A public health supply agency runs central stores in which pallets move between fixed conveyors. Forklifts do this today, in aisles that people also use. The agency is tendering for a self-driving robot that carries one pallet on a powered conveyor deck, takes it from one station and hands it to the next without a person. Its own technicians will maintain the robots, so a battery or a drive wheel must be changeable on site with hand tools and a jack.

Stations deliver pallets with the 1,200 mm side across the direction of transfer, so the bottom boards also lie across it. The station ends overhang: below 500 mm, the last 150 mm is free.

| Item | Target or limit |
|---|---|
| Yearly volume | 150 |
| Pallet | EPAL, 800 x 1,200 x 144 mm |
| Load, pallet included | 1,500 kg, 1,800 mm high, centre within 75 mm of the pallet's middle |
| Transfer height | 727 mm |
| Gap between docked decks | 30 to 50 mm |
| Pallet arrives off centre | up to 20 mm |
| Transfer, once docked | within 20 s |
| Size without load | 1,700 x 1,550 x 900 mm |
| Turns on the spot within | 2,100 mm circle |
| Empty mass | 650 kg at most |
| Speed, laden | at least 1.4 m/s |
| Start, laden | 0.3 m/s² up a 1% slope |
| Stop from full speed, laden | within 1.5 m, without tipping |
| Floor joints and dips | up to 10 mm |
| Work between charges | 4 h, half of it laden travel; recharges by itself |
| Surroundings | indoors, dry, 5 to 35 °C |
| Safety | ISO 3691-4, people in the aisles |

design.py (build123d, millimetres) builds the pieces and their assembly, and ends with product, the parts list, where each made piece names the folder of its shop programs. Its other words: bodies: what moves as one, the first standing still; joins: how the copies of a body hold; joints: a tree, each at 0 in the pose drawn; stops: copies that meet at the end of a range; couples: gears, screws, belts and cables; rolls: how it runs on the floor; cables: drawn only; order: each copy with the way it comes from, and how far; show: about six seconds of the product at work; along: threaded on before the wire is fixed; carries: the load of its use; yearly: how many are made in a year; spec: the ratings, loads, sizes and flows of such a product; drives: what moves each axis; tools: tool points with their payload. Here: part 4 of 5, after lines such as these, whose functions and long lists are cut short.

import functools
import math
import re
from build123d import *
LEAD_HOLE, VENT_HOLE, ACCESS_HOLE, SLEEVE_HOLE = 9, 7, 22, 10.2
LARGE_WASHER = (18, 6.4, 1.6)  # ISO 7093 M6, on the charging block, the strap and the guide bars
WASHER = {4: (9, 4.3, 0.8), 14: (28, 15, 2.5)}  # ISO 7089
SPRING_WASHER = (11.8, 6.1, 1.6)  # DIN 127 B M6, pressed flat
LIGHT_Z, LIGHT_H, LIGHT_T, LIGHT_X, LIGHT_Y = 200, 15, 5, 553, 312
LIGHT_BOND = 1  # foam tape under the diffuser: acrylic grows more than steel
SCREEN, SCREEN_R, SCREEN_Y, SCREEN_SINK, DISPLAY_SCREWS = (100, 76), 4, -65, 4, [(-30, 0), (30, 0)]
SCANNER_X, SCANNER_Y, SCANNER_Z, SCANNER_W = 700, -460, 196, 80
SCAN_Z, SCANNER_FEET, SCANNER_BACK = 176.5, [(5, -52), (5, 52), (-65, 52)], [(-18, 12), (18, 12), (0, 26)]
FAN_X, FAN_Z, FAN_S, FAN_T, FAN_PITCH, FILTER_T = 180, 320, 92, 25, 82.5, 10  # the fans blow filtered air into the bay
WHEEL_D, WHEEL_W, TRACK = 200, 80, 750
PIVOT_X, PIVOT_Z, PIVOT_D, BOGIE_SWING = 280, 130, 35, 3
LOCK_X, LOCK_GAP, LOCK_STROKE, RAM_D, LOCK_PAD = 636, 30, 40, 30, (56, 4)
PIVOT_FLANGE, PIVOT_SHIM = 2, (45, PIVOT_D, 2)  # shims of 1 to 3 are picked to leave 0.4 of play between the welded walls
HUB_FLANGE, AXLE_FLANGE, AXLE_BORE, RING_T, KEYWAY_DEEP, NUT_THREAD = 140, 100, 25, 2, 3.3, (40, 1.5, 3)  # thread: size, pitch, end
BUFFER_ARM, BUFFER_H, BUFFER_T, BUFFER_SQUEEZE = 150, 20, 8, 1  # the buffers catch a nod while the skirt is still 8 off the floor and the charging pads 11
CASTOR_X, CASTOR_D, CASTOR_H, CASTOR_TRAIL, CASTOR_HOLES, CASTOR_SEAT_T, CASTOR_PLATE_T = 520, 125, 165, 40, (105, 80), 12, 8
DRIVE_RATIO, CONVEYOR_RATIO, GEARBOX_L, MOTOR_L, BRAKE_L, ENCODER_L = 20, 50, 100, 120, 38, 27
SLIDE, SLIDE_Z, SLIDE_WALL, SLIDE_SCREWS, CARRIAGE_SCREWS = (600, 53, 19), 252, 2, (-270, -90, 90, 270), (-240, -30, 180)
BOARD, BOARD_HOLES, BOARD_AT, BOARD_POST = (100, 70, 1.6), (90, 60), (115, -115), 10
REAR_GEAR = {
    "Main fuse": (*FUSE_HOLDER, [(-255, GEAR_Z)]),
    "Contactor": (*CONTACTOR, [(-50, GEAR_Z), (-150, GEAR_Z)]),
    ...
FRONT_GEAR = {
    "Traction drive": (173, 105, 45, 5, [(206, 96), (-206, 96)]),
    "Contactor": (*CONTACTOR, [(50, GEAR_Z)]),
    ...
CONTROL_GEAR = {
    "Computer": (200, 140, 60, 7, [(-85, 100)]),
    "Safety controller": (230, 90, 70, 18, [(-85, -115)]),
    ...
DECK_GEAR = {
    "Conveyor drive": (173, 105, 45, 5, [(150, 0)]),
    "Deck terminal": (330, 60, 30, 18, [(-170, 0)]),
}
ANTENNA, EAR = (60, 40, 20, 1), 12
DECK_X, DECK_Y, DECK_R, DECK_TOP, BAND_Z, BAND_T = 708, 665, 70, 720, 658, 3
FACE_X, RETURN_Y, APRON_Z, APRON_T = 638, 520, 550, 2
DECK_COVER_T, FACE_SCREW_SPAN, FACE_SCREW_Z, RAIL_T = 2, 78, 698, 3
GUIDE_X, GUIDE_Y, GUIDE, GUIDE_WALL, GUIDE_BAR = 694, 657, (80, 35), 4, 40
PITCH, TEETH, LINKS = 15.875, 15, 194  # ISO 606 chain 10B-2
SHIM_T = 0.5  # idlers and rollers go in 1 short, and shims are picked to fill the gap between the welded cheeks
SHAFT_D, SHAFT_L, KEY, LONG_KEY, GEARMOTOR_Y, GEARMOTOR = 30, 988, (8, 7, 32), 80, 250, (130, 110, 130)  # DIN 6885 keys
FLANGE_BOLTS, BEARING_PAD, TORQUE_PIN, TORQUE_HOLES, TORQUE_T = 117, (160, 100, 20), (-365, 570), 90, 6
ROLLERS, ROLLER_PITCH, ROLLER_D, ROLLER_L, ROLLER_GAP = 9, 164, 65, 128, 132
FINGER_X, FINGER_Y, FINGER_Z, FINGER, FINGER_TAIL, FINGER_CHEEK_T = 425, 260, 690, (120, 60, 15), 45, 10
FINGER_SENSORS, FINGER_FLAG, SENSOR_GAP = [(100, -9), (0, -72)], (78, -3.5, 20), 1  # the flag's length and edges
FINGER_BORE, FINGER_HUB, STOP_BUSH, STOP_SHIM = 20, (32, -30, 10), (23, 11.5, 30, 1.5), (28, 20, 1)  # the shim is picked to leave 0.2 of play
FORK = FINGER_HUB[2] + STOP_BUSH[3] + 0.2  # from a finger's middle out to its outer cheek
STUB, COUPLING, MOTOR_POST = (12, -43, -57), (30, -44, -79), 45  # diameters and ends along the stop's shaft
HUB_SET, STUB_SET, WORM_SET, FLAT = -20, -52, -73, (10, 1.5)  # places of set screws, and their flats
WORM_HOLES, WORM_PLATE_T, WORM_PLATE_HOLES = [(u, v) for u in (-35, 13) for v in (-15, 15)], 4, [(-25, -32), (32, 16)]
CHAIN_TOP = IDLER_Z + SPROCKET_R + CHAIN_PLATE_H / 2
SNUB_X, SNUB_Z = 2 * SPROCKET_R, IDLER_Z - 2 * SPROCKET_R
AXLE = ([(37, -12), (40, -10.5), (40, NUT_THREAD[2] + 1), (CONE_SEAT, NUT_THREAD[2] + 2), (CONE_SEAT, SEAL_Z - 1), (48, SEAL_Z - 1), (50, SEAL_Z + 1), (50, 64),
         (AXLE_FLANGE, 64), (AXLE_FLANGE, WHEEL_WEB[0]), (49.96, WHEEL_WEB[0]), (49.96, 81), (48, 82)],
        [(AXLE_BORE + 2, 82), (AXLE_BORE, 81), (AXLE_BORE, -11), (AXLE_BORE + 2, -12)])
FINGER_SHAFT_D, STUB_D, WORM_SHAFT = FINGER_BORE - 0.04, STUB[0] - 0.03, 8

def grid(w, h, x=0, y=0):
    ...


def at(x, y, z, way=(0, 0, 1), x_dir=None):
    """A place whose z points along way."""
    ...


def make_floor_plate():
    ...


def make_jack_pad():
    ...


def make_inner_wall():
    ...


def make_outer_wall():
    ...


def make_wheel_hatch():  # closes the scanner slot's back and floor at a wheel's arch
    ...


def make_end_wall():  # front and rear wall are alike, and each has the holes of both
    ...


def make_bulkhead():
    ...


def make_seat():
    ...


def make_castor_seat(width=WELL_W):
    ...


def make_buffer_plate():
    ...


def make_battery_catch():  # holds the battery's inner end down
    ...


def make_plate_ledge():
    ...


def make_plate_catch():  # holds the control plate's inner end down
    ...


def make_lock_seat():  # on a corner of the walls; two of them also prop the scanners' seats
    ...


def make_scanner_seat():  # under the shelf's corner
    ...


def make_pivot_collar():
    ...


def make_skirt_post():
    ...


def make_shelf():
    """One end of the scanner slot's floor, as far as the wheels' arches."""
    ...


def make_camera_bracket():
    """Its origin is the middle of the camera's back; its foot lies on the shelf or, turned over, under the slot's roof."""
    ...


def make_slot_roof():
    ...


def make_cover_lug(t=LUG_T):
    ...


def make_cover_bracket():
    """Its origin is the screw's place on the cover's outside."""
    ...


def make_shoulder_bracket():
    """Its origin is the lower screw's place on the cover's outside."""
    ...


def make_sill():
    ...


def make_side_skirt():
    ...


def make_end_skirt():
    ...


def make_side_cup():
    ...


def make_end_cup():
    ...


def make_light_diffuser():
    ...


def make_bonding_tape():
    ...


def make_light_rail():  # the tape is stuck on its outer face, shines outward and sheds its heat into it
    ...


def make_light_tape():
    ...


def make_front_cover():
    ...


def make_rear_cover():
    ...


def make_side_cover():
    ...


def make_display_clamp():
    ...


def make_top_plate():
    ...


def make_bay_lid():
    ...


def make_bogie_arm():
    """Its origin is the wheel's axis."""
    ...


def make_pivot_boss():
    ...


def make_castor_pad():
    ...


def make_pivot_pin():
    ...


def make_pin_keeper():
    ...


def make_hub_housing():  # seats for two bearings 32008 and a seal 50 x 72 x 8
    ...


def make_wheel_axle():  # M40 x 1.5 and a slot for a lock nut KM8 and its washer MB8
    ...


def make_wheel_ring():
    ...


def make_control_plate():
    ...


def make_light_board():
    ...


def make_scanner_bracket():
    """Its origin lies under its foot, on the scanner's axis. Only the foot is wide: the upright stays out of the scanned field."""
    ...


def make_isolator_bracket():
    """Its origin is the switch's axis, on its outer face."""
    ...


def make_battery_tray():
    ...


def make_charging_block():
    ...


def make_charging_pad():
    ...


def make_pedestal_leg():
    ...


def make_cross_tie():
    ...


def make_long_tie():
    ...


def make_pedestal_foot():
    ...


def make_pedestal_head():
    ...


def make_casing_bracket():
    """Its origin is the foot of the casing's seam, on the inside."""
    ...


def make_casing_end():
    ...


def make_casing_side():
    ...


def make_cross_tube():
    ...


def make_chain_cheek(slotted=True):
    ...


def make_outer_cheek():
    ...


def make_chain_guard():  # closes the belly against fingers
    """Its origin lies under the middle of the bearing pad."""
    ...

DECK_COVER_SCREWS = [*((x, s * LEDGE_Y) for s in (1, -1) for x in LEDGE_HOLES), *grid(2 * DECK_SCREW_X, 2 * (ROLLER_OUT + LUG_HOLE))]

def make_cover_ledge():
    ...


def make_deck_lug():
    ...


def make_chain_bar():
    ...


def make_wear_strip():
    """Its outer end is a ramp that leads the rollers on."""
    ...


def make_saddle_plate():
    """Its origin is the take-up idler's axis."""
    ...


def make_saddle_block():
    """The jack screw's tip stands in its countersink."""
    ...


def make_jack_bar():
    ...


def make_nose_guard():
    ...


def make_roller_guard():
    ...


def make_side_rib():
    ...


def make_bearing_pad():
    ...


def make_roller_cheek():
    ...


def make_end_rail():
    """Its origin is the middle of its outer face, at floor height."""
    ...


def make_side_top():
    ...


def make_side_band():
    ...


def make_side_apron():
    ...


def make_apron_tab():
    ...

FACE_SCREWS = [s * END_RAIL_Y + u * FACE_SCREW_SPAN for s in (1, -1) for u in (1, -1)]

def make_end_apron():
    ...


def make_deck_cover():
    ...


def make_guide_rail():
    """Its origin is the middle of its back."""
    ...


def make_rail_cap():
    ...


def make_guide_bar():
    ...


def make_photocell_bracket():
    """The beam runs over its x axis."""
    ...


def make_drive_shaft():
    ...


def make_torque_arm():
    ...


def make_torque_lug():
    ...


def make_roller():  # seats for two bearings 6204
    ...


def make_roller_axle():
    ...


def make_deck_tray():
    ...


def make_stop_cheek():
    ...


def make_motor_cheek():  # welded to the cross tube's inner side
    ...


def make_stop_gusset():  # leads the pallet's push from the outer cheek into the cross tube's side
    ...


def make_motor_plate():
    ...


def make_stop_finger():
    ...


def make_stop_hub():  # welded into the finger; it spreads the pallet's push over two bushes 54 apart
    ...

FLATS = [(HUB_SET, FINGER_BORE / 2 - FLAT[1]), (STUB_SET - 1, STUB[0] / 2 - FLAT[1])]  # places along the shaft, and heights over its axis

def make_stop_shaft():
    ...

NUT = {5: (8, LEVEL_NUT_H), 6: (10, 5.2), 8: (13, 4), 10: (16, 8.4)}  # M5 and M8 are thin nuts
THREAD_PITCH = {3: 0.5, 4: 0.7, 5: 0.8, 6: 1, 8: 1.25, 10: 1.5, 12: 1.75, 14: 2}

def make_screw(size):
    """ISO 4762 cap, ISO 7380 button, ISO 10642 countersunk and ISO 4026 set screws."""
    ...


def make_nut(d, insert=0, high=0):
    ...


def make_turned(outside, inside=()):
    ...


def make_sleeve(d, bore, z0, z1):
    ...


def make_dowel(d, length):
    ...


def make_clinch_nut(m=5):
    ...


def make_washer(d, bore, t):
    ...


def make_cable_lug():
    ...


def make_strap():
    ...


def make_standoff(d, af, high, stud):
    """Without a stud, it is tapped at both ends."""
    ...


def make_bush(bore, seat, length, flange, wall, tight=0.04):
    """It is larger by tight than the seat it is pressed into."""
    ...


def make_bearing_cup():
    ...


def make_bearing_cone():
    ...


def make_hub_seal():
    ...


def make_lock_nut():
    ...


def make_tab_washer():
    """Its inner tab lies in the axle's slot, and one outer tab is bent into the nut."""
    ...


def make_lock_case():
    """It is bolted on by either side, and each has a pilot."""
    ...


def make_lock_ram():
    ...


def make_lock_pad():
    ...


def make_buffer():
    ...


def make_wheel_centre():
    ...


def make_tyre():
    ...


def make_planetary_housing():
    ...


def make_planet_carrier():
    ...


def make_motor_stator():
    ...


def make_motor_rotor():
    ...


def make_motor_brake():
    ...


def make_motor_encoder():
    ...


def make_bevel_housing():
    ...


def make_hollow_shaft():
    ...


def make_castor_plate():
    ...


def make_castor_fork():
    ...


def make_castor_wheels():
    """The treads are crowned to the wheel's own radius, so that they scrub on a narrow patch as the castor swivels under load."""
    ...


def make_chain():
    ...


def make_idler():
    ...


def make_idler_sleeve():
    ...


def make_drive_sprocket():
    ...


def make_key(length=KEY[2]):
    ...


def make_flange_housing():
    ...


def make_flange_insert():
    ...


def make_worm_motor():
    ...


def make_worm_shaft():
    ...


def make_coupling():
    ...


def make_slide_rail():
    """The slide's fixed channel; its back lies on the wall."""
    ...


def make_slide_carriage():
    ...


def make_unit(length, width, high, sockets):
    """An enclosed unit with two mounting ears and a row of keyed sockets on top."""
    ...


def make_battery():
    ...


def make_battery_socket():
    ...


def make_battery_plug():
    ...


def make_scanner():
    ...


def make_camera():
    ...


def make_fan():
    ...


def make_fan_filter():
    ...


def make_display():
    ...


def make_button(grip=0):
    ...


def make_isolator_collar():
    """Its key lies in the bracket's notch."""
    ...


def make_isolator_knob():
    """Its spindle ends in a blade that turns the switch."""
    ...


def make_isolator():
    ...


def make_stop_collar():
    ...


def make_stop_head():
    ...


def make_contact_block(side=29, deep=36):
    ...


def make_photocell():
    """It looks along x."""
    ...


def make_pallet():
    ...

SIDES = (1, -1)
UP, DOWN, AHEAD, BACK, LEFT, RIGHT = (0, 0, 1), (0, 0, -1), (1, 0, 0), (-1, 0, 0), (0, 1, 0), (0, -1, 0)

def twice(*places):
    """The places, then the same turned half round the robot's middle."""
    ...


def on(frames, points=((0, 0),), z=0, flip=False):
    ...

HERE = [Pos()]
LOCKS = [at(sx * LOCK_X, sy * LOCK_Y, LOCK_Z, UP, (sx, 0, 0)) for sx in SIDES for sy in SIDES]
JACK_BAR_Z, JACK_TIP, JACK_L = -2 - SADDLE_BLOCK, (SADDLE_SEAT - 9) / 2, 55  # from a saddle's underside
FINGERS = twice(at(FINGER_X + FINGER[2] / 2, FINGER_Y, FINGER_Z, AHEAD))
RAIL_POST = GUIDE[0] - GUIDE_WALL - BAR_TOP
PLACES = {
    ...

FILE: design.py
    "Coupling screw": [finger * at(0, flat + 12, z, LEFT) for finger in FINGERS for z, flat in ((STUB_SET, FLATS[1][1]), (WORM_SET, WORM_SHAFT / 2 - 1))],
    "Finger sensor": on(FINGERS, FINGER_SENSORS, FINGER[2] / 2 + SENSOR_GAP),
    "Sensor nut": on(FINGERS, FINGER_SENSORS, FORK + FINGER_CHEEK_T),
    "Deck cover": HERE,
    "Face screw": twice(*[at(FACE_X, y, FACE_SCREW_Z, AHEAD) for y in FACE_SCREWS]),
    "Ledge screw": on(HERE, DECK_COVER_SCREWS, DECK_TOP),
    "Pallet": [Pos(0, 0, CHAIN_TOP)],
}

SCREWS = {  # all that have no self-locking nut are set with medium threadlocker; those that touch ABS or PC, which it cracks, have a nylon patch instead
    "Keeper screw": "ISO4762 M5x10", "Hub screw": "ISO4762 M8x25", "Wheel screw": "ISO4762 M8x20", "Gearbox screw": "ISO4762 M8x25",
    "Castor screw": "ISO4762 M10x35", "Pad screw": "ISO10642 M6x25", "Block screw": "ISO7380 M5x16", "Battery screw": "ISO4762 M5x8",
    "Plate screw": "ISO4762 M6x12", "Board screw": "ISO4762 M3x6", "Control unit screw": "ISO4762 M4x8",
    "Fan screw": "ISO4762 M4x40", "Antenna screw": "ISO4762 M4x6", "Camera screw": "ISO4762 M4x25", "Scanner screw": "ISO4762 M5x10",
    "Bracket screw": "ISO7380 M5x20", "Sill screw": "ISO7380 M5x10", "Cup screw": "ISO7380 M8x20", "Cover screw": "ISO7380 M5x10",
    "Display screw": "ISO4762 M4x10", "Top screw": "ISO7380 M5x20", "Foot screw": "ISO4762 M12x35", "Casing screw": "ISO7380 M5x8",
    "Deck screw": "ISO4762 M12x16", "Strip screw": "ISO4762 M4x8", "Idler bolt": "ISO7380 M10x65", "Sprocket screw": "ISO4026 M6x12",
    "Arm screw": "ISO4762 M8x20", "Lug screw": "ISO4762 M10x20", "Flange screw": "ISO4762 M14x35", "Insert screw": "ISO4026 M6x6",
    "Axle screw": "ISO7380 M8x16", "Guide bolt": "ISO4762 M6x60", "Photocell screw": "ISO4762 M3x12", "Tab screw": "ISO4762 M4x10",
    "Apron screw": "ISO7380 M5x8", "Tray screw": "ISO4762 M4x8", "Deck unit screw": "ISO4762 M4x8", "Stop motor screw": "ISO10642 M4x8", "Motor plate screw": "ISO4762 M6x10",
    "Finger screw": "ISO4026 M6x8", "Face screw": "ISO7380 M5x8", "Guard screw": "ISO7380 M5x10", "Strap screw": "ISO7380 M5x10",
    "Lock screw": "ISO4762 M8x70", "Hatch screw": "ISO7380 M5x8", "Terminal screw": "ISO10642 M6x20", "Slide screw": "ISO7380 M5x8", "Carriage screw": "ISO7380 M5x8",
    "Wall unit screw": "ISO4762 M4x6", "Lid screw": "ISO7380 M5x10", "Jack screw": f"ISO4026 M10x{JACK_L}", "Coupling screw": "ISO4026 M4x12",
    "Socket screw": "ISO4762 M4x8", "Isolator screw": "ISO4762 M4x8", "Rail screw": "ISO7380 M6x12", "Cell bracket screw": "ISO4762 M4x12", "Ledge screw": "ISO7380 M5x8",
}
UNITS = {**REAR_GEAR, **FRONT_GEAR, **CONTROL_GEAR, **DECK_GEAR, "Antenna": ANTENNA}


def copies(name, piece=None):
    """All copies of a piece; screws and enclosed units come from their tables."""
    piece = piece or (make_screw(SCREWS[name]) if name in SCREWS else make_unit(*UNITS[name][:4]))
    return [Part(piece.wrapped.Moved(place.wrapped)) for place in PLACES[name]]


if __name__ == "__main__":
    assembly = Compound(children=[
        *copies("Floor plate", make_floor_plate()),  # Floor plate
        *copies("Floor nut", make_clinch_nut()),  # Floor nut
        *copies("Jack pad", make_jack_pad()),  # Jack pad
        *copies("Inner wall", make_inner_wall()),  # Inner wall
        *copies("Outer wall", make_outer_wall()),  # Outer wall
        *copies("End wall", make_end_wall()),  # End wall
        *copies("Bulkhead", make_bulkhead()),  # Bulkhead
        *copies("Pedestal seat", make_seat()),  # Pedestal seat
        *copies("Castor seat", make_castor_seat()),  # Castor seat
        *copies("Buffer plate", make_buffer_plate()),  # Buffer plate
        *copies("Battery catch", make_battery_catch()),  # Battery catch
        *copies("Plate ledge", make_plate_ledge()),  # Plate ledge
        *copies("Plate catch", make_plate_catch()),  # Plate catch
        *copies("Lock seat", make_lock_seat()),  # Lock seat
        *copies("Pivot collar", make_pivot_collar()),  # Pivot collar
        *copies("Skirt post", make_skirt_post()),  # Skirt post
        *copies("Shelf", make_shelf()),  # Shelf
        *copies("Scanner seat", make_scanner_seat()),  # Scanner seat
        *copies("Camera bracket", make_camera_bracket()),  # Camera bracket
        *copies("Camera nut", make_clinch_nut(4)),  # Camera nut
        *copies("Slot roof", make_slot_roof()),  # Slot roof
        *copies("Light rail", make_light_rail()),  # Light rail
        *copies("Cover lug", make_cover_lug()),  # Cover lug
        *copies("Cover bracket", make_cover_bracket()),  # Cover bracket
        *copies("Cover nut", make_clinch_nut()),  # Cover nut
        *copies("Shoulder bracket", make_shoulder_bracket()),  # Shoulder bracket
        *copies("Shoulder nut", make_clinch_nut()),  # Shoulder nut
        *copies("Bogie buffer", make_buffer()),  # Bogie buffer
        *copies("Lock case", make_lock_case()),  # Lock case
        *copies("Lock ram", make_lock_ram()),  # Lock ram
        *copies("Lock pad", make_lock_pad()),  # Lock pad
        *copies("Lock screw"),  # Lock screw
        *copies("Bogie arm", make_bogie_arm()),  # Bogie arm
        *copies("Pivot boss", make_pivot_boss()),  # Pivot boss
        *copies("Castor pad", make_castor_pad()),  # Castor pad
        *copies("Pivot bush", make_bush(PIVOT_D, 39, 26, 47, PIVOT_FLANGE)),  # Pivot bush
        *copies("Pivot shim", make_washer(*PIVOT_SHIM)),  # Pivot shim
        *copies("Pivot pin", make_pivot_pin()),  # Pivot pin
        *copies("Pin keeper", make_pin_keeper()),  # Pin keeper
        *copies("Keeper screw"),  # Keeper screw
        *copies("Hub housing", make_hub_housing()),  # Hub housing
        *copies("Hub screw"),  # Hub screw
        *copies("Bearing cup", make_bearing_cup()),  # Bearing cup
        *copies("Bearing cone", make_bearing_cone()),  # Bearing cone
        *copies("Hub seal", make_hub_seal()),  # Hub seal
        *copies("Wheel axle", make_wheel_axle()),  # Wheel axle
        *copies("Nut washer", make_tab_washer()),  # Nut washer
        *copies("Lock nut", make_lock_nut()),  # Lock nut
        *copies("Wheel centre", make_wheel_centre()),  # Wheel centre
        *copies("Tyre", make_tyre()),  # Tyre
        *copies("Wheel ring", make_wheel_ring()),  # Wheel ring
        *copies("Wheel screw"),  # Wheel screw
        *copies("Wheel hatch", make_wheel_hatch()),  # Wheel hatch
        *copies("Hatch screw"),  # Hatch screw
        *copies("Planetary housing", make_planetary_housing()),  # Planetary housing
        *copies("Planet carrier", make_planet_carrier()),  # Planet carrier
        *copies("Traction stator", make_motor_stator()),  # Traction stator
        *copies("Traction rotor", make_motor_rotor()),  # Traction rotor
        *copies("Traction brake", make_motor_brake()),  # Traction brake
        *copies("Traction encoder", make_motor_encoder()),  # Traction encoder
        *copies("Gearbox screw"),  # Gearbox screw
        *copies("Castor plate", make_castor_plate()),  # Castor plate
        *copies("Castor fork", make_castor_fork()),  # Castor fork
        *copies("Castor wheels", make_castor_wheels()),  # Castor wheels
        *copies("Castor screw"),  # Castor screw
        *copies("Castor nut", make_nut(10, 3)),  # Castor nut
        *copies("Charging block", make_charging_block()),  # Charging block
        *copies("Charging pad", make_charging_pad()),  # Charging pad
        *copies("Pad screw"),  # Pad screw
        *copies("Pad washer", make_washer(*LARGE_WASHER)),  # Pad washer
        *copies("Pad nut", make_nut(6, 1.8)),  # Pad nut
        *copies("Terminal screw"),  # Terminal screw
        *copies("Cable lug", make_cable_lug()),  # Cable lug
        *copies("Terminal washer", make_washer(*SPRING_WASHER)),  # Terminal washer
        *copies("Terminal nut", make_nut(6)),  # Terminal nut
        *copies("Block washer", make_washer(*LARGE_WASHER)),  # Block washer
        *copies("Block screw"),  # Block screw
        *copies("Strap", make_strap()),  # Strap
        *copies("Strap washer", make_washer(*LARGE_WASHER)),  # Strap washer
        *copies("Strap screw"),  # Strap screw
        *copies("Slide rail", make_slide_rail()),  # Slide rail
        *copies("Slide carriage", make_slide_carriage()),  # Slide carriage
        *copies("Slide screw"),  # Slide screw
        *copies("Battery tray", make_battery_tray()),  # Battery tray
        *copies("Battery nut", make_clinch_nut()),  # Battery nut
        *copies("Carriage screw"),  # Carriage screw
        *copies("Battery", make_battery()),  # Battery
        *copies("Battery screw"),  # Battery screw
        *copies("Battery socket", make_battery_socket()),  # Battery socket
        *copies("Battery plug", make_battery_plug()),  # Battery plug
        *copies("Socket screw"),  # Socket screw
        *copies("Traction drive"),  # Traction drive
        *copies("Distributor"),  # Distributor
        *copies("Contactor"),  # Contactor
        *copies("Motor converter"),  # Motor converter
        *copies("Lock driver"),  # Lock driver
        *copies("Converter"),  # Converter
        *copies("Control plate", make_control_plate()),  # Control plate
        *copies("Plate screw"),  # Plate screw
        *copies("Computer"),  # Computer
        *copies("Safety controller"),  # Safety controller
        *copies("Ethernet switch"),  # Ethernet switch
        *copies("Wireless client"),  # Wireless client
        *copies("Terminal block"),  # Terminal block
        *copies("Inertial sensor"),  # Inertial sensor
        *copies("Sounder"),  # Sounder
        *copies("Board standoff", make_standoff(3, 5.5, BOARD_POST, 5)),  # Board standoff
        *copies("Light board", make_light_board()),  # Light board
        *copies("Board screw"),  # Board screw
        *copies("Control unit screw"),  # Control unit screw
        *copies("Main fuse"),  # Main fuse
        *copies("Charge fuse"),  # Charge fuse
        *copies("Service socket"),  # Service socket
        *copies("Wall unit screw"),  # Wall unit screw
        *copies("Fan", make_fan()),  # Fan
        *copies("Fan filter", make_fan_filter()),  # Fan filter
        *copies("Fan screw"),  # Fan screw
        *copies("Antenna"),  # Antenna
        *copies("Antenna screw"),  # Antenna screw
        *copies("Camera", make_camera()),  # Camera
        *copies("Camera screw"),  # Camera screw
        *copies("Scanner", make_scanner()),  # Scanner
        *copies("Scanner bracket", make_scanner_bracket()),  # Scanner bracket
        *copies("Scanner screw"),  # Scanner screw
        *copies("Bracket screw"),  # Bracket screw
        *copies("Level nut", make_nut(5)),  # Level nut
        *copies("Sill", make_sill()),  # Sill
        *copies("Sill screw"),  # Sill screw
        *copies("Side skirt", make_side_skirt()),  # Side skirt
        *copies("End skirt", make_end_skirt()),  # End skirt
        *copies("Side cup", make_side_cup()),  # Side cup
        *copies("End cup", make_end_cup()),  # End cup
        *copies("Cup screw"),  # Cup screw
        *copies("Bonding tape", make_bonding_tape()),  # Bonding tape
        *copies("Light diffuser", make_light_diffuser()),  # Light diffuser
        *copies("Light tape", make_light_tape()),  # Light tape
        *copies("Front cover", make_front_cover()),  # Front cover
        *copies("Rear cover", make_rear_cover()),  # Rear cover
        *copies("Side cover", make_side_cover()),  # Side cover
        *copies("Cover screw"),  # Cover screw
        *copies("Display", make_display()),  # Display
        *copies("Display clamp", make_display_clamp()),  # Display clamp
        *copies("Display screw"),  # Display screw
        *copies("Start button", make_button()),  # Start button
        *copies("Blue button", make_button()),  # Blue button
        *copies("Key switch", make_button(18)),  # Key switch
        *copies("Stop collar", make_stop_collar()),  # Stop collar
        *copies("Stop head", make_stop_head()),  # Stop head
        *copies("Contact block", make_contact_block()),  # Contact block
        *copies("Isolator bracket", make_isolator_bracket()),  # Isolator bracket
        *copies("Isolator screw"),  # Isolator screw
        *copies("Isolator collar", make_isolator_collar()),  # Isolator collar
        *copies("Isolator knob", make_isolator_knob()),  # Isolator knob
        *copies("Isolator", make_isolator()),  # Isolator
        *copies("Top plate", make_top_plate()),  # Top plate
        *copies("Top screw"),  # Top screw
        *copies("Bay lid", make_bay_lid()),  # Bay lid
        *copies("Lid screw"),  # Lid screw
        *copies("Pedestal dowel", make_dowel(10, 32)),  # Pedestal dowel
        *copies("Pedestal foot", make_pedestal_foot()),  # Pedestal foot
        *copies("Pedestal leg", make_pedestal_leg()),  # Pedestal leg
        *copies("Pedestal head", make_pedestal_head()),  # Pedestal head
        *copies("Deck dowel", make_dowel(10, 24)),  # Deck dowel
        *copies("Cross tie", make_cross_tie()),  # Cross tie

        *copies("Long tie", make_long_tie()),  # Long tie
        *copies("Casing bracket", make_casing_bracket()),  # Casing bracket
        *copies("Casing nut", make_clinch_nut()),  # Casing nut
        *copies("Foot screw"),  # Foot screw
        *copies("Casing end", make_casing_end()),  # Casing end
        *copies("Casing side", make_casing_side()),  # Casing side
        *copies("Casing screw"),  # Casing screw
        *copies("Cross tube", make_cross_tube()),  # Cross tube
        *copies("Chain cheek", make_chain_cheek()),  # Chain cheek
        *copies("Outer cheek", make_outer_cheek()),  # Outer cheek
        *copies("Cover ledge", make_cover_ledge()),  # Cover ledge
        *copies("Deck lug", make_deck_lug()),  # Deck lug
        *copies("Chain bar", make_chain_bar()),  # Chain bar
        *copies("Jack bar", make_jack_bar()),  # Jack bar
        *copies("Nose guard", make_nose_guard()),  # Nose guard
        *copies("Bearing pad", make_bearing_pad()),  # Bearing pad
        *copies("Roller cheek", make_roller_cheek()),  # Roller cheek
        *copies("Roller guard", make_roller_guard()),  # Roller guard
        *copies("End rail", make_end_rail()),  # End rail
        *copies("Face nut", make_clinch_nut()),  # Face nut
        *copies("Apron nut", make_clinch_nut()),  # Apron nut
        *copies("Side rib", make_side_rib()),  # Side rib
        *copies("Side top", make_side_top()),  # Side top
        *copies("Side band", make_side_band()),  # Side band
        *copies("Torque lug", make_torque_lug()),  # Torque lug
        *copies("Stop cheek", make_stop_cheek()),  # Stop cheek
        *copies("Motor cheek", make_motor_cheek()),  # Motor cheek
        *copies("Stop gusset", make_stop_gusset()),  # Stop gusset
        *copies("Deck screw"),  # Deck screw
        *copies("Wear strip", make_wear_strip()),  # Wear strip
        *copies("Strip screw"),  # Strip screw
        *copies("Jack screw"),  # Jack screw
        *copies("Jack nut", make_nut(10, high=5)),  # Jack nut
        *copies("Saddle block", make_saddle_block()),  # Saddle block
        *copies("Saddle plate", make_saddle_plate()),  # Saddle plate
        *copies("Idler", make_idler()),  # Idler
        *copies("Idler sleeve", make_idler_sleeve()),  # Idler sleeve
        *copies("Idler shim", make_washer(16, 10, SHIM_T)),  # Idler shim
        *copies("Idler bolt"),  # Idler bolt
        *copies("Idler nut", make_nut(10, 3)),  # Idler nut
        *copies("Drive shaft", make_drive_shaft()),  # Drive shaft
        *copies("Shaft key", make_key()),  # Shaft key
        *copies("Gearbox key", make_key(LONG_KEY)),  # Gearbox key
        *copies("Drive sprocket", make_drive_sprocket()),  # Drive sprocket
        *copies("Sprocket screw"),  # Sprocket screw
        *copies("Bevel housing", make_bevel_housing()),  # Bevel housing
        *copies("Hollow shaft", make_hollow_shaft()),  # Hollow shaft
        *copies("Conveyor stator", make_motor_stator()),  # Conveyor stator
        *copies("Conveyor rotor", make_motor_rotor()),  # Conveyor rotor
        *copies("Conveyor brake", make_motor_brake()),  # Conveyor brake
        *copies("Conveyor encoder", make_motor_encoder()),  # Conveyor encoder
        *copies("Torque arm", make_torque_arm()),  # Torque arm
        *copies("Arm screw"),  # Arm screw
        *copies("Lug screw"),  # Lug screw
        *copies("Flange housing", make_flange_housing()),  # Flange housing
        *copies("Flange insert", make_flange_insert()),  # Flange insert
        *copies("Flange washer", make_washer(*WASHER[14])),  # Flange washer
        *copies("Flange screw"),  # Flange screw
        *copies("Insert screw"),  # Insert screw
        *copies("Chain", make_chain()),  # Chain
        *copies("Chain guard", make_chain_guard()),  # Chain guard
        *copies("Guard screw"),  # Guard screw
        *copies("Roller", make_roller()),  # Roller
        *copies("Roller axle", make_roller_axle()),  # Roller axle
        *copies("Roller bearing outer", make_sleeve(47, 28.8, 0, 14)),  # Roller bearing outer
        *copies("Roller bearing inner", make_sleeve(28.6, 20, 0, 14)),  # Roller bearing inner
        *copies("Roller spacer", make_washer(26, 20.1, 3.5)),  # Roller spacer
        *copies("Roller shim", make_washer(24, 8.4, SHIM_T)),  # Roller shim
        *copies("Axle screw"),  # Axle screw
        *copies("Guide rail", make_guide_rail()),  # Guide rail
        *copies("Rail cap", make_rail_cap()),  # Rail cap
        *copies("Guide bar", make_guide_bar()),  # Guide bar
        *copies("Guide sleeve", make_washer(10, 6.4, GUIDE_BAR)),  # Guide sleeve
        *copies("Guide bolt"),  # Guide bolt
        *copies("Guide washer", make_washer(*LARGE_WASHER)),  # Guide washer
        *copies("Guide nut", make_nut(6, 1.8)),  # Guide nut
        *copies("Lead grommet", make_bush(6, LEAD_HOLE, BAND_T + GUIDE_WALL + 1, 12, 1, 0.2)),  # Lead grommet
        *copies("Rail post", make_standoff(6, 10, RAIL_POST, 0)),  # Rail post
        *copies("Rail screw"),  # Rail screw
        *copies("Photocell bracket", make_photocell_bracket()),  # Photocell bracket
        *copies("Cell bracket screw"),  # Cell bracket screw
        *copies("Photocell", make_photocell()),  # Photocell
        *copies("Photocell screw"),  # Photocell screw
        *copies("Side apron", make_side_apron()),  # Side apron
        *copies("Apron tab", make_apron_tab()),  # Apron tab
        *copies("Tab washer", make_washer(*WASHER[4])),  # Tab washer
        *copies("Tab screw"),  # Tab screw
        *copies("End apron", make_end_apron()),  # End apron
        *copies("Apron screw"),  # Apron screw
        *copies("Deck tray", make_deck_tray()),  # Deck tray
        *copies("Tray nut", make_clinch_nut(4)),  # Tray nut
        *copies("Tray washer", make_washer(*WASHER[4])),  # Tray washer
        *copies("Tray screw"),  # Tray screw
        *copies("Conveyor drive"),  # Conveyor drive
        *copies("Deck terminal"),  # Deck terminal
        *copies("Deck unit screw"),  # Deck unit screw
        *copies("Stop bush", make_bush(FINGER_BORE, *STOP_BUSH)),  # Stop bush
        *copies("Stop pin", make_dowel(10, 32)),  # Stop pin
        *copies("Motor standoff", make_standoff(6, 10, MOTOR_POST, 8)),  # Motor standoff
        *copies("Stop motor", make_worm_motor()),  # Stop motor
        *copies("Stop motor shaft", make_worm_shaft()),  # Stop motor shaft
        *copies("Motor plate", make_motor_plate()),  # Motor plate
        *copies("Stop motor screw"),  # Stop motor screw
        *copies("Motor plate screw"),  # Motor plate screw
        *copies("Stop finger", make_stop_finger()),  # Stop finger
        *copies("Stop hub", make_stop_hub()),  # Stop hub
        *copies("Stop shim", make_washer(*STOP_SHIM)),  # Stop shim
        *copies("Stop shaft", make_stop_shaft()),  # Stop shaft
        *copies("Finger screw"),  # Finger screw
        *copies("Stop coupling", make_coupling()),  # Stop coupling
        *copies("Coupling screw"),  # Coupling screw
        *copies("Finger sensor", make_turned([(8, 0), (8, 30), (6, 31), (6, 40)])),  # Finger sensor
        *copies("Sensor nut", make_nut(8)),  # Sensor nut
        *copies("Deck cover", make_deck_cover()),  # Deck cover
        *copies("Face screw"),  # Face screw
        *copies("Ledge screw"),  # Ledge screw
        *copies("Pallet", make_pallet()),  # Pallet
    ])

# ---- the product

ORANGE, NAVY, ZINC = "#e8480f paint", "#1c2538 paint", "zinc steel"
STEEL = "mild steel S235"
MADE = {
    (STEEL, NAVY): ["Floor plate", "Inner wall", "Outer wall", "End wall", "Bulkhead", "Pedestal seat", "Castor seat", "Buffer plate", "Pivot collar", "Skirt post",
                    "Jack pad", "Battery catch", "Camera bracket", "Shoulder bracket", "Wheel hatch", "Plate ledge", "Plate catch", "Lock seat", "Scanner seat", "Light rail",
                    "Shelf", "Slot roof", "Cover lug", "Cover bracket", "Bogie arm", "Pivot boss", "Castor pad", "Scanner bracket", "Sill",
                    "Pedestal foot", "Pedestal leg", "Pedestal head", "Cross tie", "Long tie", "Casing bracket", "Casing end", "Casing side",
                    "Cross tube", "Chain cheek", "Chain bar", "Nose guard", "Bearing pad", "Roller cheek", "Roller guard", "End rail", "Side rib", "Side top", "Side band",
                    "Outer cheek", "Cover ledge", "Chain guard", "Torque lug", "Stop cheek", "Motor cheek", "Stop gusset", "Jack bar", "Deck lug"],
    (STEEL, ORANGE): ["Side skirt", "End skirt", "Side apron", "Apron tab", "End apron", "Guide rail", "Rail cap"],
    (STEEL, ZINC): ["Pin keeper", "Hub housing", "Wheel ring", "Display clamp", "Torque arm", "Roller", "Roller axle", "Stop finger", "Stop hub", "Motor plate", "Saddle plate", "Saddle block",
                    "Isolator bracket", "Photocell bracket"],
    ("galvanised steel DX51D", ZINC): ["Deck tray", "Battery tray"],
    ("aluminium 5052-H32", "aluminium"): ["Control plate", "Bay lid"],
    ("steel C45", "blackened steel"): ["Wheel axle", "Drive shaft", "Stop shaft", "Wear strip"],
    ("alloy steel 42CrMo4", "ground steel"): ["Pivot pin"],
    ("aluminium 5052-H32", NAVY): ["Top plate", "Deck cover"],
    ("ABS", ORANGE): ["Front cover", "Rear cover", "Side cover"],
    ("acrylic", "#e4ecff plastic"): ["Light diffuser"],
    ("aluminium 6061-T6", "black paint"): ["Side cup", "End cup"],
    ("acetal (POM)", "black plastic"): ["Charging block"],
    ("HDPE", "#b8bcc0 plastic"): ["Guide bar"],
    ("copper", "nickel"): ["Charging pad"],
    ("FR4", "green"): ["Light board"],
}


def thread(d, z0, z1, points=((0, 0),), male=False, pitch=None):
    return [{"male": male, "d": d, "pitch": pitch or THREAD_PITCH[d], "from": [*p, z0], "to": [*p, z1]} for p in points]


def cross_thread(d, start, end):
    return {"male": False, "d": d, "pitch": THREAD_PITCH[d], "from": list(start), "to": list(end)}


def bought(name, material, finish, grams, threads=()):
    return {"bought": name, "material": material, "finish": finish, "grams": grams, **({"threads": list(threads)} if threads else {})}


def enclosed(name, grams, finish="grey plastic"):
    return bought(name, "aluminium" if "alu" in finish else "PC", finish, grams)


def standoff(d, high, stud, grams):
    return bought(f"male-female hexagon standoff M{d} x {high} + {stud}, steel", "steel", ZINC, grams, thread(d, 0, -stud, male=True) + thread(d, high, high - 2 * d))


def servo(prefix, name):
    return {f"{prefix} stator": bought(name, "aluminium", "black paint", 3000), f"{prefix} rotor": bought(name, "steel", "steel", 1300),
            f"{prefix} brake": bought(name, "steel", "black paint", 1100), f"{prefix} encoder": bought(name, "aluminium", "aluminium", 200)}


TRACTION = f"planetary gearbox {DRIVE_RATIO}:1 with brushless servo motor 48 V 1 kW 3000 rpm, spring brake 24 V 6 N m and safety encoder"
CONVEYOR = f"hollow-shaft bevel gearbox {CONVEYOR_RATIO}:1 with brushless servo motor 48 V 1 kW 3000 rpm, spring brake 24 V 6 N m and encoder"
CASTOR, WHEEL = f"twin-wheel swivel castor {CASTOR_D}, trail {CASTOR_TRAIL}, polyurethane, crowned treads 45 wide, 900 kg", f"drive wheel {WHEEL_D} x {WHEEL_W}, polyurethane 93 Shore A on a flanged steel centre"
TAPER, FLANGE = "taper roller bearing 32008, 40 x 68 x 19", "two-bolt self-aligning flange bearing, bore 30, bolts 117 apart"
IDLER, WORM = f"idler sprocket 10B-2, {TEETH} teeth, on sealed bearings with clamping sleeve", "worm gear motor 24 V 10 rpm, 3.5 N m, 58 x 40, shaft 8 x 25"
LOCK = f"electric screw jack actuator 24 V 30 W, self-locking worm, holds 10 kN, pushes 1 kN at 10 mm/s, stroke {LOCK_STROKE}, guided ram with polyurethane pad, two-channel end switch"
CONNECTOR = "latching battery connector 48 V 175 A, touch-proof, two poles and data pins: panel socket and angled plug"
TELESCOPE = f"ball-bearing telescopic slide {SLIDE[1]} x {SLIDE[0]}, full extension, locks in and out, 100 kg a pair"
STOP, HANDLE = "emergency stop button 22 mm, 40 mm head, twist release, with yellow disc", "rotary switch handle 22 mm, two detents 90 degrees apart, lockable"
PANEL_THREAD, PANEL_NUT = thread(22, -0.5, -13, male=True, pitch=1.5), thread(22, 0, -12, pitch=1.5)
BRIGHT = ("Idler bolt", "Axle screw", "Face screw", "Casing screw", "Sill screw", "Hatch screw", "Rail screw", "Ledge screw")
BOUGHT = {
    **{name: {"bought": size, **({"finish": ZINC} if name in BRIGHT else {})} for name, size in SCREWS.items()},
    **{name: {"bought": "CLINCH M5"} for name in ("Floor nut", "Cover nut", "Shoulder nut", "Battery nut", "Casing nut", "Face nut", "Apron nut")},
    "Tray nut": {"bought": "CLINCH M4"}, "Camera nut": {"bought": "CLINCH M4"}, "Terminal nut": {"bought": "ISO4032 M6"}, "Jack nut": {"bought": "ISO4035 M10"},
    "Pad nut": {"bought": "ISO7040 M6"}, "Guide nut": {"bought": "ISO7040 M6"}, "Level nut": {"bought": "ISO4035 M5"},
    "Idler nut": {"bought": "ISO7040 M10"}, "Castor nut": {"bought": "ISO7040 M10"},
    "Tab washer": {"bought": "ISO7089 M4"}, "Tray washer": {"bought": "ISO7089 M4"}, "Flange washer": {"bought": "ISO7089 M14"},
    "Sensor nut": bought("thin lock nut M8 x 1", "brass", "nickel", 3, thread(8, 0, NUT[8][1], pitch=1)),
    "Roller spacer": bought("spacer ring 20 x 26 x 3.5", "steel", ZINC, 6), "Guide sleeve": bought("spacer sleeve 6.4 x 10 x 40", "steel", ZINC, 15),
    "Strap": bought("antistatic strap 25 x 2, conductive rubber", "rubber", "black rubber", 6),
    "Pedestal dowel": {"bought": "ISO2338 10x32"}, "Stop pin": {"bought": "ISO2338 10x32"}, "Deck dowel": {"bought": "ISO2338 10x24"},
    "Pivot shim": bought("shim ring 35 x 45 x 2, steel, DIN 988", "steel", "steel", 10), "Stop shim": bought("shim ring 20 x 28 x 1, steel, DIN 988", "steel", "steel", 2.4),
    "Idler shim": bought("shim ring 10 x 16 x 0.5, steel, DIN 988", "steel", "steel", 0.5), "Roller shim": bought("shim washer 8.4 x 24 x 0.5, steel", "steel", "steel", 1.6),
    "Cable lug": bought("angled bare ring terminal 16 mm2, M6", "copper, tinned", "tin", 6),
    "Terminal washer": bought("spring lock washer M6, DIN 127 B, 6.1 x 11.8 x 1.6", "zinc steel", ZINC, 0.9),
    "Roller bearing outer": {"bought": "BEARING 6204"}, "Roller bearing inner": {"bought": "BEARING 6204"},
    **{name: bought("large washer ISO7093 M6, 6.4 x 18 x 1.6", "steel", ZINC, 3) for name in ("Block washer", "Pad washer", "Guide washer", "Strap washer")},
    "Lead grommet": bought("push-in cable grommet for a 9 mm hole, bore 6", "PA6", "black plastic", 1),
    "Bogie buffer": bought(f"rubber stop buffer 40 x {BUFFER_H}, stud M8 x 10", "rubber", "black rubber", 50, thread(8, 0, -10, male=True)),
    "Pivot bush": bought("flanged composite bush 35 x 39 x 26, flange 47", "steel with bronze and PTFE lining", "tin-plated steel", 55),
    "Stop bush": bought("flanged composite bush 20 x 23 x 11.5, flange 30", "steel with bronze and PTFE lining", "tin-plated steel", 12),
    "Bearing cup": bought(TAPER, "bearing steel 100Cr6", "ground steel", 89), "Bearing cone": bought(TAPER, "bearing steel 100Cr6", "ground steel", 181),
    "Hub seal": bought("rotary shaft seal 50 x 72 x 8, type A, nbr", "rubber NBR", "black rubber", 37),
    "Lock nut": bought("shaft nut KM8, M40 x 1.5", "steel", "steel", 85, thread(40, 0, 9, pitch=1.5)), "Nut washer": bought("tab washer MB8, 40 x 62 x 1.25", "steel", "steel", 12),
    "Lock case": bought(LOCK, "aluminium", "black paint", 1500), "Lock ram": bought(LOCK, "steel", "bright steel", 650), "Lock pad": bought(LOCK, "polyurethane", "black rubber", 12),
    "Slide rail": bought(TELESCOPE, "steel", ZINC, 750),
    "Slide carriage": bought(TELESCOPE, "steel", ZINC, 1250, thread(5, SLIDE[2], SLIDE[2] - 4, [(u, 0) for u in CARRIAGE_SCREWS])),
    "Wheel centre": bought(WHEEL, "steel", "grey paint", 3800), "Tyre": bought(WHEEL, "polyurethane", "#b5651d rubber", 950),
    "Planetary housing": bought(TRACTION, "steel", "aluminium", 2900), "Planet carrier": bought(TRACTION, "steel", "steel", 1900), **servo("Traction", TRACTION),
    "Bevel housing": bought(CONVEYOR, "aluminium", "aluminium", 3900, thread(8, -GEARMOTOR[1] / 2, 18 - GEARMOTOR[1] / 2, grid(TORQUE_HOLES, TORQUE_HOLES))),
    "Hollow shaft": bought(CONVEYOR, "steel", "steel", 2000), **servo("Conveyor", CONVEYOR),
    "Castor plate": bought(CASTOR, "steel", ZINC, 1200), "Castor fork": bought(CASTOR, "steel", ZINC, 1500),
    "Castor wheels": bought(CASTOR, "polyurethane", "#b5651d rubber", 2550),
    "Battery": bought("lithium iron phosphate battery 48 V 80 Ah, 150 A, with fuse, cell protection and thermistors", "steel", "grey paint", 45000),
    "Battery socket": bought(CONNECTOR, "PC", "grey plastic", 130), "Battery plug": bought(CONNECTOR, "PC", "grey plastic", 180),
    "Board standoff": standoff(3, BOARD_POST, 5, 2), "Motor standoff": standoff(6, MOTOR_POST, 8, 30),
    "Rail post": bought(f"female-female hexagon standoff M6 x {RAIL_POST}, steel", "steel", ZINC, 17, thread(6, 0, 12) + thread(6, RAIL_POST, RAIL_POST - 12)),
    "Traction drive": enclosed("servo drive 48 V, 25 A, 60 A peak, with soft start, safe stop 1, safe torque off, brake output and CAN", 750, "aluminium"),
    "Conveyor drive": enclosed("servo drive 48 V, 25 A, 60 A peak, with soft start, safe stop 1, safe torque off, brake output and CAN", 750, "aluminium"),
    "Distributor": enclosed("fused two-pole distribution block 48 V 200 A", 400),
    "Contactor": enclosed("DC contactor 48 V 150 A, coil 24 V, with mirror contact", 450, "black plastic"),
    "Main fuse": enclosed("sealed two-way fuse holder with fuses 80 V 150 A and 15 A", 170, "black plastic"),
    "Charge fuse": enclosed("sealed two-way fuse holder with two fuses 80 V 63 A", 170, "black plastic"),
    "Service socket": enclosed("touch-proof two-pole charging socket 48 V 50 A with cap", 120, "black plastic"),
    "Motor converter": enclosed("DC converter 48 V to 24 V, 10 A, with fused outputs", 300, "aluminium"),
    "Lock driver": enclosed("four-channel motor driver 24 V 2 A with current limit and CAN", 200),
    "Converter": enclosed("DC converter 48 V to 24 V, 20 A, with fused outputs", 900, "aluminium"),
    "Computer": enclosed("fanless industrial computer 24 V 40 W", 1900, "aluminium"),
    "Safety controller": enclosed("safety controller 24 V 10 W with speed monitor for two encoders and CAN gateway", 800, "yellow plastic"),
    "Ethernet switch": enclosed("Ethernet switch 24 V 5 W with power over Ethernet", 350, "aluminium"),
    "Wireless client": enclosed("wireless LAN client 24 V 5 W", 250, "aluminium"),
    "Terminal block": enclosed("fused plug-in distribution terminal 24 V 20 A", 200),
    "Inertial sensor": enclosed("inertial sensor 24 V with CAN", 50, "aluminium"),
    "Sounder": enclosed("warning sounder 24 V 2 W", 80, "black plastic"),
    "Deck terminal": enclosed("input and output block 24 V with CAN, a stop loop and two motor bridges on a supply of their own", 600),
    "Antenna": enclosed("dual-band panel antenna", 50, "black plastic"),
    "Fan": bought(f"fan 24 V 3 W, {FAN_S} x {FAN_T}", "PBT", "black plastic", 110),
    "Fan filter": bought(f"fan guard {FAN_S} with filter mat", "PA6", "black plastic", 35),
    "Camera": bought("depth camera 24 V 4 W, 87 x 58 degrees", "aluminium", "black paint", 120),
    "Scanner": bought("safety laser scanner 24 V 4 W, 275 degrees, with Ethernet", "aluminium", "black plastic", 670,
                      [cross_thread(5, (-SCANNER_W / 2, u, v), (10 - SCANNER_W / 2, u, v)) for u, v in SCANNER_BACK]),
    "Bonding tape": bought(f"double-sided structural foam tape {LIGHT_T} x {LIGHT_BOND}", "foam", "white plastic", 8),
    "Light tape": bought("self-adhesive dotless LED tape 24 V 20 W, red, green and blue", "silicone", "white plastic", 60),
    "Display": bought("touch display 24 V 3 W, 4 inch, panel mounting", "ABS", "#b8c8d0 plastic", 220, thread(4, -28, -18, DISPLAY_SCREWS)),
    "Start button": bought("push button 22 mm, flush, white", "PA6", "#dfe3e6 plastic", 20, PANEL_THREAD),
    "Blue button": bought("push button 22 mm, flush, blue", "PA6", "#1e4fa8 plastic", 20, PANEL_THREAD),
    "Key switch": bought("key selector switch 22 mm", "PA6", "black plastic", 45, PANEL_THREAD),
    # the buttons' strokes and the keys' turns stay inside their units and are no joints
    "Stop collar": bought(STOP, "PA6", "yellow plastic", 18, PANEL_THREAD), "Stop head": bought(STOP, "PA6", "red plastic", 14),
    "Contact block": bought("two-pole contact block 24 V 6 A with fixing ring M22", "PA6", "grey plastic", 32, PANEL_NUT),
    "Isolator collar": bought(HANDLE, "PA6", "black plastic", 18, PANEL_THREAD), "Isolator knob": bought(HANDLE, "PA6", "black plastic", 17),
    "Isolator": bought("battery isolator switch 48 V 150 A with fixing ring M22", "PA6", "black plastic", 220, PANEL_NUT),
    "Idler": bought(IDLER, "steel", "steel", 780), "Idler sleeve": bought(IDLER, "steel", "steel", 120),
    "Shaft key": bought("parallel key DIN6885 A 8 x 7 x 32, steel C45", "steel C45", "bright steel", 13),
    "Gearbox key": bought(f"parallel key DIN6885 A 8 x 7 x {LONG_KEY}, steel C45", "steel C45", "bright steel", 34),
    "Drive sprocket": bought(f"sprocket 10B-2, {TEETH} teeth, bore 30, keyway 8, hardened teeth", "steel C45", "steel", 780, [cross_thread(6, (0, -28, 0), (0, -SHAFT_D / 2, 0))]),
    "Flange housing": bought(FLANGE, "cast iron", "green paint", 790),
    "Flange insert": bought(FLANGE, "bearing steel 100Cr6", "bright steel", 140, [cross_thread(6, (19.8, 0, 35.2), (SHAFT_D / 2, 0, 35.2))]),
    "Chain": bought(f"roller chain 10B-2, duplex, straight plates, {LINKS} pitches", "steel", "steel", 5600),
    "Photocell": bought("diffuse photoelectric sensor 24 V, background suppression at 220 mm", "ABS", "black plastic", 10),
    "Finger sensor": bought("inductive switch 24 V, M8 x 1", "stainless steel", "steel", 15, thread(8, 0, 30, male=True, pitch=1)),
    "Stop motor": bought(WORM, "zinc alloy", "zinc alloy", 390, thread(4, 0, -6, WORM_HOLES)), "Stop motor shaft": bought(WORM, "steel", "steel", 21),
    "Stop coupling": bought("jaw coupling 30 x 35, bores 8 and 12, 12 N m", "aluminium", "aluminium", 50,
                            [cross_thread(4, (0, COUPLING[0] / 2, z), (0, bore / 2, z)) for z, bore in ((STUB_SET, STUB[0]), (WORM_SET, WORM_SHAFT))]),
    "Pallet": {**bought("EPAL pallet 800 x 1200", "pine", "pine", 25000), "prop": True},
}
PIECES = {**{name: {"folder": name.lower().replace(" ", "_"), "material": material, "finish": finish} for (material, finish), names in MADE.items() for name in names}, **BOUGHT}
PIECES["Wheel axle"]["threads"] = thread(NUT_THREAD[0], AXLE[0][0][1], NUT_THREAD[2], male=True, pitch=NUT_THREAD[1])


def each(*names):
    return [f"{name}-{i + 1}" for name in names for i in range(len(PLACES[name]))]


def share(i, n, *names):
    """The ith of n equal shares of these pieces' copies."""
    return [copy for name in names for k, copy in enumerate(each(name)) if k * n // len(PLACES[name]) == i]


def place_of(copy):
    name, number = copy.rsplit("-", 1)
    return PLACES[name][int(number) - 1]


def vector(v):
    return [round(c, 4) + 0 for c in v]


def axis_of(copy):
    return vector(place_of(copy).z_axis.direction)


def joined(kind, name, other, *numbers):
    """Each copy with the other's copy of the number given, or of the same share."""
    n, m = len(PLACES[name]), len(PLACES[other])
    return [[copy, f"{other}-{numbers[i] if numbers else i * m // n + 1}", kind] for i, copy in enumerate(each(name))]


def welded(copy, *others):
    return [[other, copy, "weld"] for other in others]


JOINS = [
    # MIG fillet welds; long seams on thin sheet are stitched. Tabs place the walls, mandrels line up the collars and the stops' cheeks, and gauge spacers
    # hold the tracks' cheeks apart. The holes that join the chassis, top plate, pedestal and deck are drilled in jigs after welding.
    *welded("Floor plate-1", *each("Inner wall", "Outer wall", "End wall", "Bulkhead", "Jack pad"), *share(0, 2, "Skirt post")),
    *(seam for wall in each("End wall") for seam in welded(wall, *each("Inner wall", "Outer wall"))),
    *(seam for wall in each("Bulkhead") for seam in welded(wall, *each("Inner wall"))),
    *(seam for wall in ("Inner wall", "Outer wall") for seam in (*joined("weld", "Pedestal seat", wall, 1, 2, 2, 1), *joined("weld", "Castor seat", wall), *joined("weld", "Buffer plate", wall))),
    *welded("Inner wall-1", "Pivot collar-1"), *welded("Outer wall-1", "Pivot collar-2", "Slot roof-2", *each("Cover lug")[:4]),
    *welded("Inner wall-2", "Pivot collar-3"), *welded("Outer wall-2", "Pivot collar-4", "Slot roof-1", *each("Cover lug")[6:10]),
    *welded("End wall-1", "Slot roof-2", *each("Cover lug")[4:6]), *welded("End wall-2", "Slot roof-1", *each("Cover lug")[10:]),
    *(seam for shelf in each("Shelf") for seam in welded(shelf, *each("Outer wall"))), *joined("weld", "Shelf", "End wall"), *joined("weld", "Skirt post", "Shelf", 1, 1, 2, 2, 1, 1, 2, 2),
    *joined("weld", "Cover bracket", "Outer wall"), *joined("weld", "Shoulder bracket", "Outer wall"), *welded("Bulkhead-2", "Battery catch-1"), *welded("Bulkhead-1", "Plate catch-1"),
    *([bracket, sheet, "weld"] for bracket, sheet in zip(each("Camera bracket"), ("Shelf-1", "Shelf-2", "Slot roof-2", "Slot roof-1"))),
    *joined("weld", "Plate ledge", "Inner wall"), *joined("weld", "Lock seat", "Outer wall", 1, 2, 1, 2), *welded("Floor plate-1", *each("Lock seat")),
    *joined("weld", "Scanner seat", "Shelf"), *joined("weld", "Scanner seat", "Lock seat", 2, 3), *joined("weld", "Light rail", "Slot roof"),
    *joined("weld", "Pivot boss", "Bogie arm"), *joined("weld", "Castor pad", "Bogie arm"),
    *(seam for name in ("Pedestal foot", "Pedestal head") for seam in joined("weld", name, "Pedestal leg")),
    *joined("weld", "Pedestal leg", "Cross tie"), *joined("weld", "Casing bracket", "Pedestal foot", 1, 4, 3, 2),
    *(seam for tie in each("Long tie") for seam in welded(tie, *each("Cross tie"))),
    *(seam for tube in each("Cross tube") for seam in welded(tube, *each("Chain cheek", "Outer cheek", "Roller cheek"))),
    *(seam for cheek in ("Chain cheek", "Outer cheek") for seam in (*joined("weld", cheek, "Chain bar"), *joined("weld", "Jack bar", cheek), *joined("weld", "Nose guard", cheek, 1, 2, 2, 1))),
    *joined("weld", "Bearing pad", "Chain cheek"), *joined("weld", "Cover ledge", "Chain cheek"), *joined("weld", "Deck lug", "Roller cheek"), *joined("weld", "Rail cap", "Guide rail"),
    *(seam for guard in each("Roller guard") for seam in welded(guard, *each("Roller cheek"))),
    *joined("weld", "End rail", "Chain cheek", 1, 2, 2, 1), *joined("weld", "End rail", "Roller cheek", 1, 2, 2, 1),
    *joined("weld", "Side rib", "Cross tube", 1, 2, 2, 1), *joined("weld", "Side rib", "Side top"), *joined("weld", "Side band", "Side top"),
    *joined("weld", "Side top", "Outer cheek"), *welded("Cross tube-2", "Torque lug-1"), *joined("weld", "Stop cheek", "Cross tube"),
    *joined("weld", "Motor cheek", "Cross tube"), *joined("weld", "Stop gusset", "Stop cheek"), *joined("weld", "Stop gusset", "Cross tube"), *joined("weld", "Apron tab", "Side apron"),
    *joined("weld", "Stop hub", "Stop finger"), *joined("weld", "Saddle plate", "Saddle block"),
    *(grip for pair in (("Floor nut", "Floor plate"), ("Cover nut", "Cover bracket"), ("Casing nut", "Casing bracket"), ("Face nut", "End rail"), ("Apron nut", "End rail"),
                        ("Tray nut", "Deck tray"), ("Shoulder nut", "Shoulder bracket"), ("Camera nut", "Camera bracket"), ("Battery nut", "Battery tray")) for grip in joined("press", *pair)),
    *joined("press", "Pivot bush", "Pivot boss"), *joined("press", "Pedestal dowel", "Pedestal seat", 1, 3),
    *joined("press", "Bearing cup", "Hub housing"), *joined("press", "Hub seal", "Hub housing"), *joined("press", "Bearing cone", "Wheel axle"),
    *joined("press", "Roller bearing outer", "Roller"), *joined("press", "Roller bearing inner", "Roller axle"),
    *([bush, cheek, "press"] for i in range(2) for bush, cheek in zip(share(i, 2, "Stop bush"), share(i, 2, "Motor cheek", "Stop cheek"))),
    *joined("press", "Stop pin", "Stop cheek"), *joined("press", "Deck dowel", "Pedestal head", 1, 3),
    *joined("press", "Lead grommet", "Side top"), *joined("press", "Lead grommet", "Guide rail"),
    *joined("glue", "Bonding tape", "Slot roof"), *joined("glue", "Light diffuser", "Bonding tape"),
    *joined("glue", "Light tape", "Light rail"),
    *joined("glue", "Lock pad", "Lock ram"),  # bonded on as sold
    *joined("snap", "Battery plug", "Battery socket"),
]

HANDS, CORNERS, ENDS = ("left", "right"), ("front left", "front right", "rear left", "rear right"), ("front", "rear")
LOCK_NAMES = [f"{end}{hand} lock" for end in ("", "rear ") for hand in HANDS]
GEAR_MOTOR = ("Planetary housing", "Planet carrier", "Traction stator", "Traction rotor", "Traction brake", "Traction encoder")
BODIES, JOINTS = {"chassis": ["Floor plate-1"]}, []


def hinge(name, carrier, members, axis=LEFT, **more):
    """A body and the hinge through the origin of its first copy."""
    BODIES[name] = members
    JOINTS.append({"name": name, "type": "hinge", "on": carrier, "moves": name, "at": vector(place_of(members[0]).position), "axis": list(axis), **more})


for i, hand in enumerate(HANDS):
    hinge(f"{hand} bogie", "chassis", [*share(i, 2, "Pivot boss", "Bogie arm", "Castor pad", "Pivot bush", "Pivot shim", "Hub housing", "Hub screw", "Bearing cup", "Hub seal", "Planetary housing",
                                              "Traction stator", "Traction brake", "Traction encoder", "Gearbox screw"), *share(i, 4, "Castor plate", "Castor screw", "Castor nut")],
          range=[-BOGIE_SWING, BOGIE_SWING], holds_by="load")  # the floor under its two wheels sets its angle
    hinge(f"{hand} wheel", f"{hand} bogie", share(i, 2, "Wheel axle", "Bearing cone", "Nut washer", "Lock nut", "Wheel centre", "Tyre", "Wheel ring", "Wheel screw", "Planet carrier"))
    hinge(f"{hand} rotor", f"{hand} bogie", share(i, 2, "Traction rotor"))
for i, lock in enumerate(LOCK_NAMES):
    BODIES[lock] = share(i, 4, "Lock ram", "Lock pad")  # it meets a flat floor at LOCK_GAP; the rest of its stroke is for a hollow
    JOINTS.append({"name": lock, "type": "slide", "on": "chassis", "moves": lock, "at": vector(LOCKS[i].position), "axis": list(DOWN), "range": [0, LOCK_STROKE]})
for i, corner in enumerate(CORNERS):
    hinge(f"{corner} swivel", f"{HANDS[i]} bogie" if i < 2 else "chassis", share(i, 4, "Castor fork"), UP)
    hinge(f"{corner} castor", f"{corner} swivel", share(i, 4, "Castor wheels"))
hinge("conveyor", "chassis", each("Drive shaft", "Shaft key", "Gearbox key", "Drive sprocket", "Sprocket screw", "Hollow shaft", "Flange insert", "Insert screw"))
hinge("conveyor rotor", "chassis", each("Conveyor rotor"), AHEAD)
for i, idler in enumerate(each("Idler")):
    hinge(f"idler {i + 1}", "chassis", [idler])
for i in range(ROLLERS):
    hinge(f"roller {i + 1}", "chassis", share(i, ROLLERS, "Roller", "Roller bearing outer"))
for i, end in enumerate(ENDS):
    hinge(f"{end} stop", "chassis", share(i, 2, "Stop shaft", "Stop finger", "Stop hub", "Stop shim", "Finger screw", "Stop coupling", "Coupling screw", "Stop motor shaft"), (AHEAD, BACK)[i], range=[0, 90])
hinge("isolator", "chassis", each("Isolator knob"), axis_of("Isolator knob-1"), range=[0, 90], holds_by=each("Isolator knob", "Isolator collar"))
# The battery tray's slides are locked in, and run out only with the rear cover off and the plug pulled: they are no joint
BODIES["pallet"], TRANSFER = ["Pallet-1"], 300
JOINTS.append({"name": "pallet", "type": "slide", "on": "chassis", "moves": "pallet", "at": [0, 0, CHAIN_TOP], "axis": list(AHEAD), "range": [0, TRANSFER], "loose": True})

COUPLES = [
    *({"follows": f"{hand} rotor", "drive": f"{hand} wheel", "ratio": DRIVE_RATIO, "between": share(i, 2, "Traction rotor", "Planet carrier"), "unit": True} for i, hand in enumerate(HANDS)),
    {"follows": "conveyor rotor", "drive": "conveyor", "ratio": CONVEYOR_RATIO, "between": ["Conveyor rotor-1", "Hollow shaft-1"], "unit": True},
    *({"follows": f"idler {i + 1}", "drive": "conveyor", "between": [idler, f"Drive sprocket-{i // 4 + 1}"], "belt": f"Chain-{i // 4 + 1}", "crossed": i % 4 in (1, 2)} for i, idler in enumerate(each("Idler"))),
]


def put(what, way=UP, travel=500):
    return [{"put": [what] if isinstance(what, str) else what, "from": list(way), "travel": travel}]


def one_by_one(members, way=UP, travel=500):
    return [step for copy in members for step in put(copy, way, travel)]


def along_axis(members, travel=70, sign=1):
    """Steps that bring each copy in along its own z."""
    ways = {}
    for copy in members:
        ways.setdefault(tuple(sign * c for c in axis_of(copy)), []).append(copy)
    return [step for way, batch in ways.items() for step in put(batch, way, travel)]


def by_halves(name, ways, travel=500):
    return [step for i, way in enumerate(ways) for step in put(share(i, len(ways), name), way, travel)]


def group(name, first, steps, way=UP, travel=500, path=None):
    built = {"group": name, "steps": [{"put": [first] if isinstance(first, str) else first}, *steps]}
    return [built, {"put": [f"@{name}"], "path": path}] if path else [built, *put(f"@{name}", way, travel)]


def bogie_steps(i):
    mine, out, inward = functools.partial(share, i, 2), (LEFT, RIGHT)[i], (RIGHT, LEFT)[i]
    cones = mine("Bearing cone")
    hub = [*along_axis(mine("Bearing cup")), *put(cones[0], out, 70), *put(mine("Hub seal"), out, 70), *put(mine("Wheel axle"), out, 120), *put(cones[1], inward, 70),
           *put(mine("Nut washer"), inward, 70), *put(mine("Lock nut"), inward, 70)]
    steps = [*put(mine("Pivot boss"), out, 250), *put(mine("Castor pad"), DOWN, 200), *along_axis(mine("Pivot bush")),
             *group(f"{HANDS[i]} hub", mine("Hub housing"), hub, out, 150), *along_axis(mine("Hub screw")),
             *put(mine("Wheel centre", "Tyre"), out, 150), *put(mine("Wheel ring"), out, 70), *along_axis(mine("Wheel screw")),
             *put(mine(*GEAR_MOTOR), inward, 200), *along_axis(mine("Gearbox screw")), *castor_steps(i)]
    return [*group(f"{HANDS[i]} bogie", mine("Bogie arm"), steps, DOWN, 300), *put(mine("Pivot shim"), DOWN, 200), *put(mine("Pivot pin"), out, 400),
            {"put": mine("Pin keeper"), "path": [[0, 0, -16], [0, 150 * out[1], 0]]}, *along_axis(mine("Keeper screw"))]


def castor_steps(i):
    nuts = share(i, 4, "Castor nut")
    return [*put(share(i, 4, "Castor plate", "Castor fork", "Castor wheels"), DOWN, 250), *along_axis(share(i, 4, "Castor screw")),
            *({"put": nuts[k::2], "path": [[0, 0, -16], [0, -35 * s, 0], [0, 0, -250]]} for k, s in enumerate(SIDES))]


def with_nuts(name, nut):
    """Brackets take their clinch nuts before they are welded on."""
    n = len(PLACES[name])
    return [step for i in range(n) for step in group(f"{name.lower()} {i + 1}", f"{name}-{i + 1}", along_axis(share(i, n, nut), 100))]


def camera_bracket_steps(i):
    return group(f"camera bracket {i + 1}", f"Camera bracket-{i + 1}", along_axis(share(i, 4, "Camera nut"), 100), (UP, DOWN)[i // 2])


def idler_steps(i):
    """The take-up idler is lifted in at the middle, before its neighbour, and set down on its saddle."""
    path = [[0, 0, 16], [-round(SNUB_X), 0, 0], [0, 0, -250]] if i % 4 == 1 else [[0, 0, -250 if i % 4 == 2 else 250]]
    return [{"put": share(i, 8, "Idler", "Idler sleeve"), "path": path}, {"put": share(i, 8, "Idler shim"), "path": path}]


def control_steps(front, contacts):
    """Controls go through a panel from outside; their contacts are screwed on behind."""
    return [*put(front, axis_of(front[0]), 60), *along_axis(contacts, 30, -1)]


CHASSIS_STEPS = [
    {"put": ["Floor plate-1"]}, *put(each("Floor nut"), UP, 30), *put(each("Jack pad"), DOWN, 30),
    *(step for i, way in enumerate((LEFT, RIGHT)) for step in group(f"{HANDS[i]} inner wall", f"Inner wall-{i + 1}", put(f"Pivot collar-{2 * i + 1}", way, 50))),
    *put(each("Bulkhead")), *put(each("Battery catch", "Plate catch", "Plate ledge")), *by_halves("Castor seat", (LEFT, RIGHT)), *by_halves("Buffer plate", (LEFT, RIGHT)), *put(each("Pedestal seat")),
    *(step for i, s in enumerate(SIDES) for step in group(f"{HANDS[i]} outer wall", f"Outer wall-{i + 1}", put(f"Pivot collar-{2 * i + 2}", (0, -s, 0), 50))),
    *put(each("End wall")), *put(share(0, 2, "Skirt post")), *put(each("Lock seat")),
    *(step for i, end in enumerate(ENDS) for step in group(f"{end} shelf", f"Shelf-{i + 1}", [*put(share(i + 2, 4, "Skirt post"), DOWN, 150), *put(share(i, 2, "Scanner seat"), DOWN, 150)])),
    *camera_bracket_steps(0), *camera_bracket_steps(1),
    *(step for i in range(2) for step in group(f"slot roof {i + 1}", f"Slot roof-{i + 1}", [*put(f"Light rail-{i + 1}", UP, 50), *camera_bracket_steps(3 - i)])),
    *with_nuts("Shoulder bracket", "Shoulder nut"), *with_nuts("Cover bracket", "Cover nut"),
    *put(each("Cover lug")), *put(each("Pedestal dowel")), *put(each("Bogie buffer"), DOWN, 300),
]
OVER_RAIL = ("Lock driver", "Converter")  # these are lifted in over the light rail
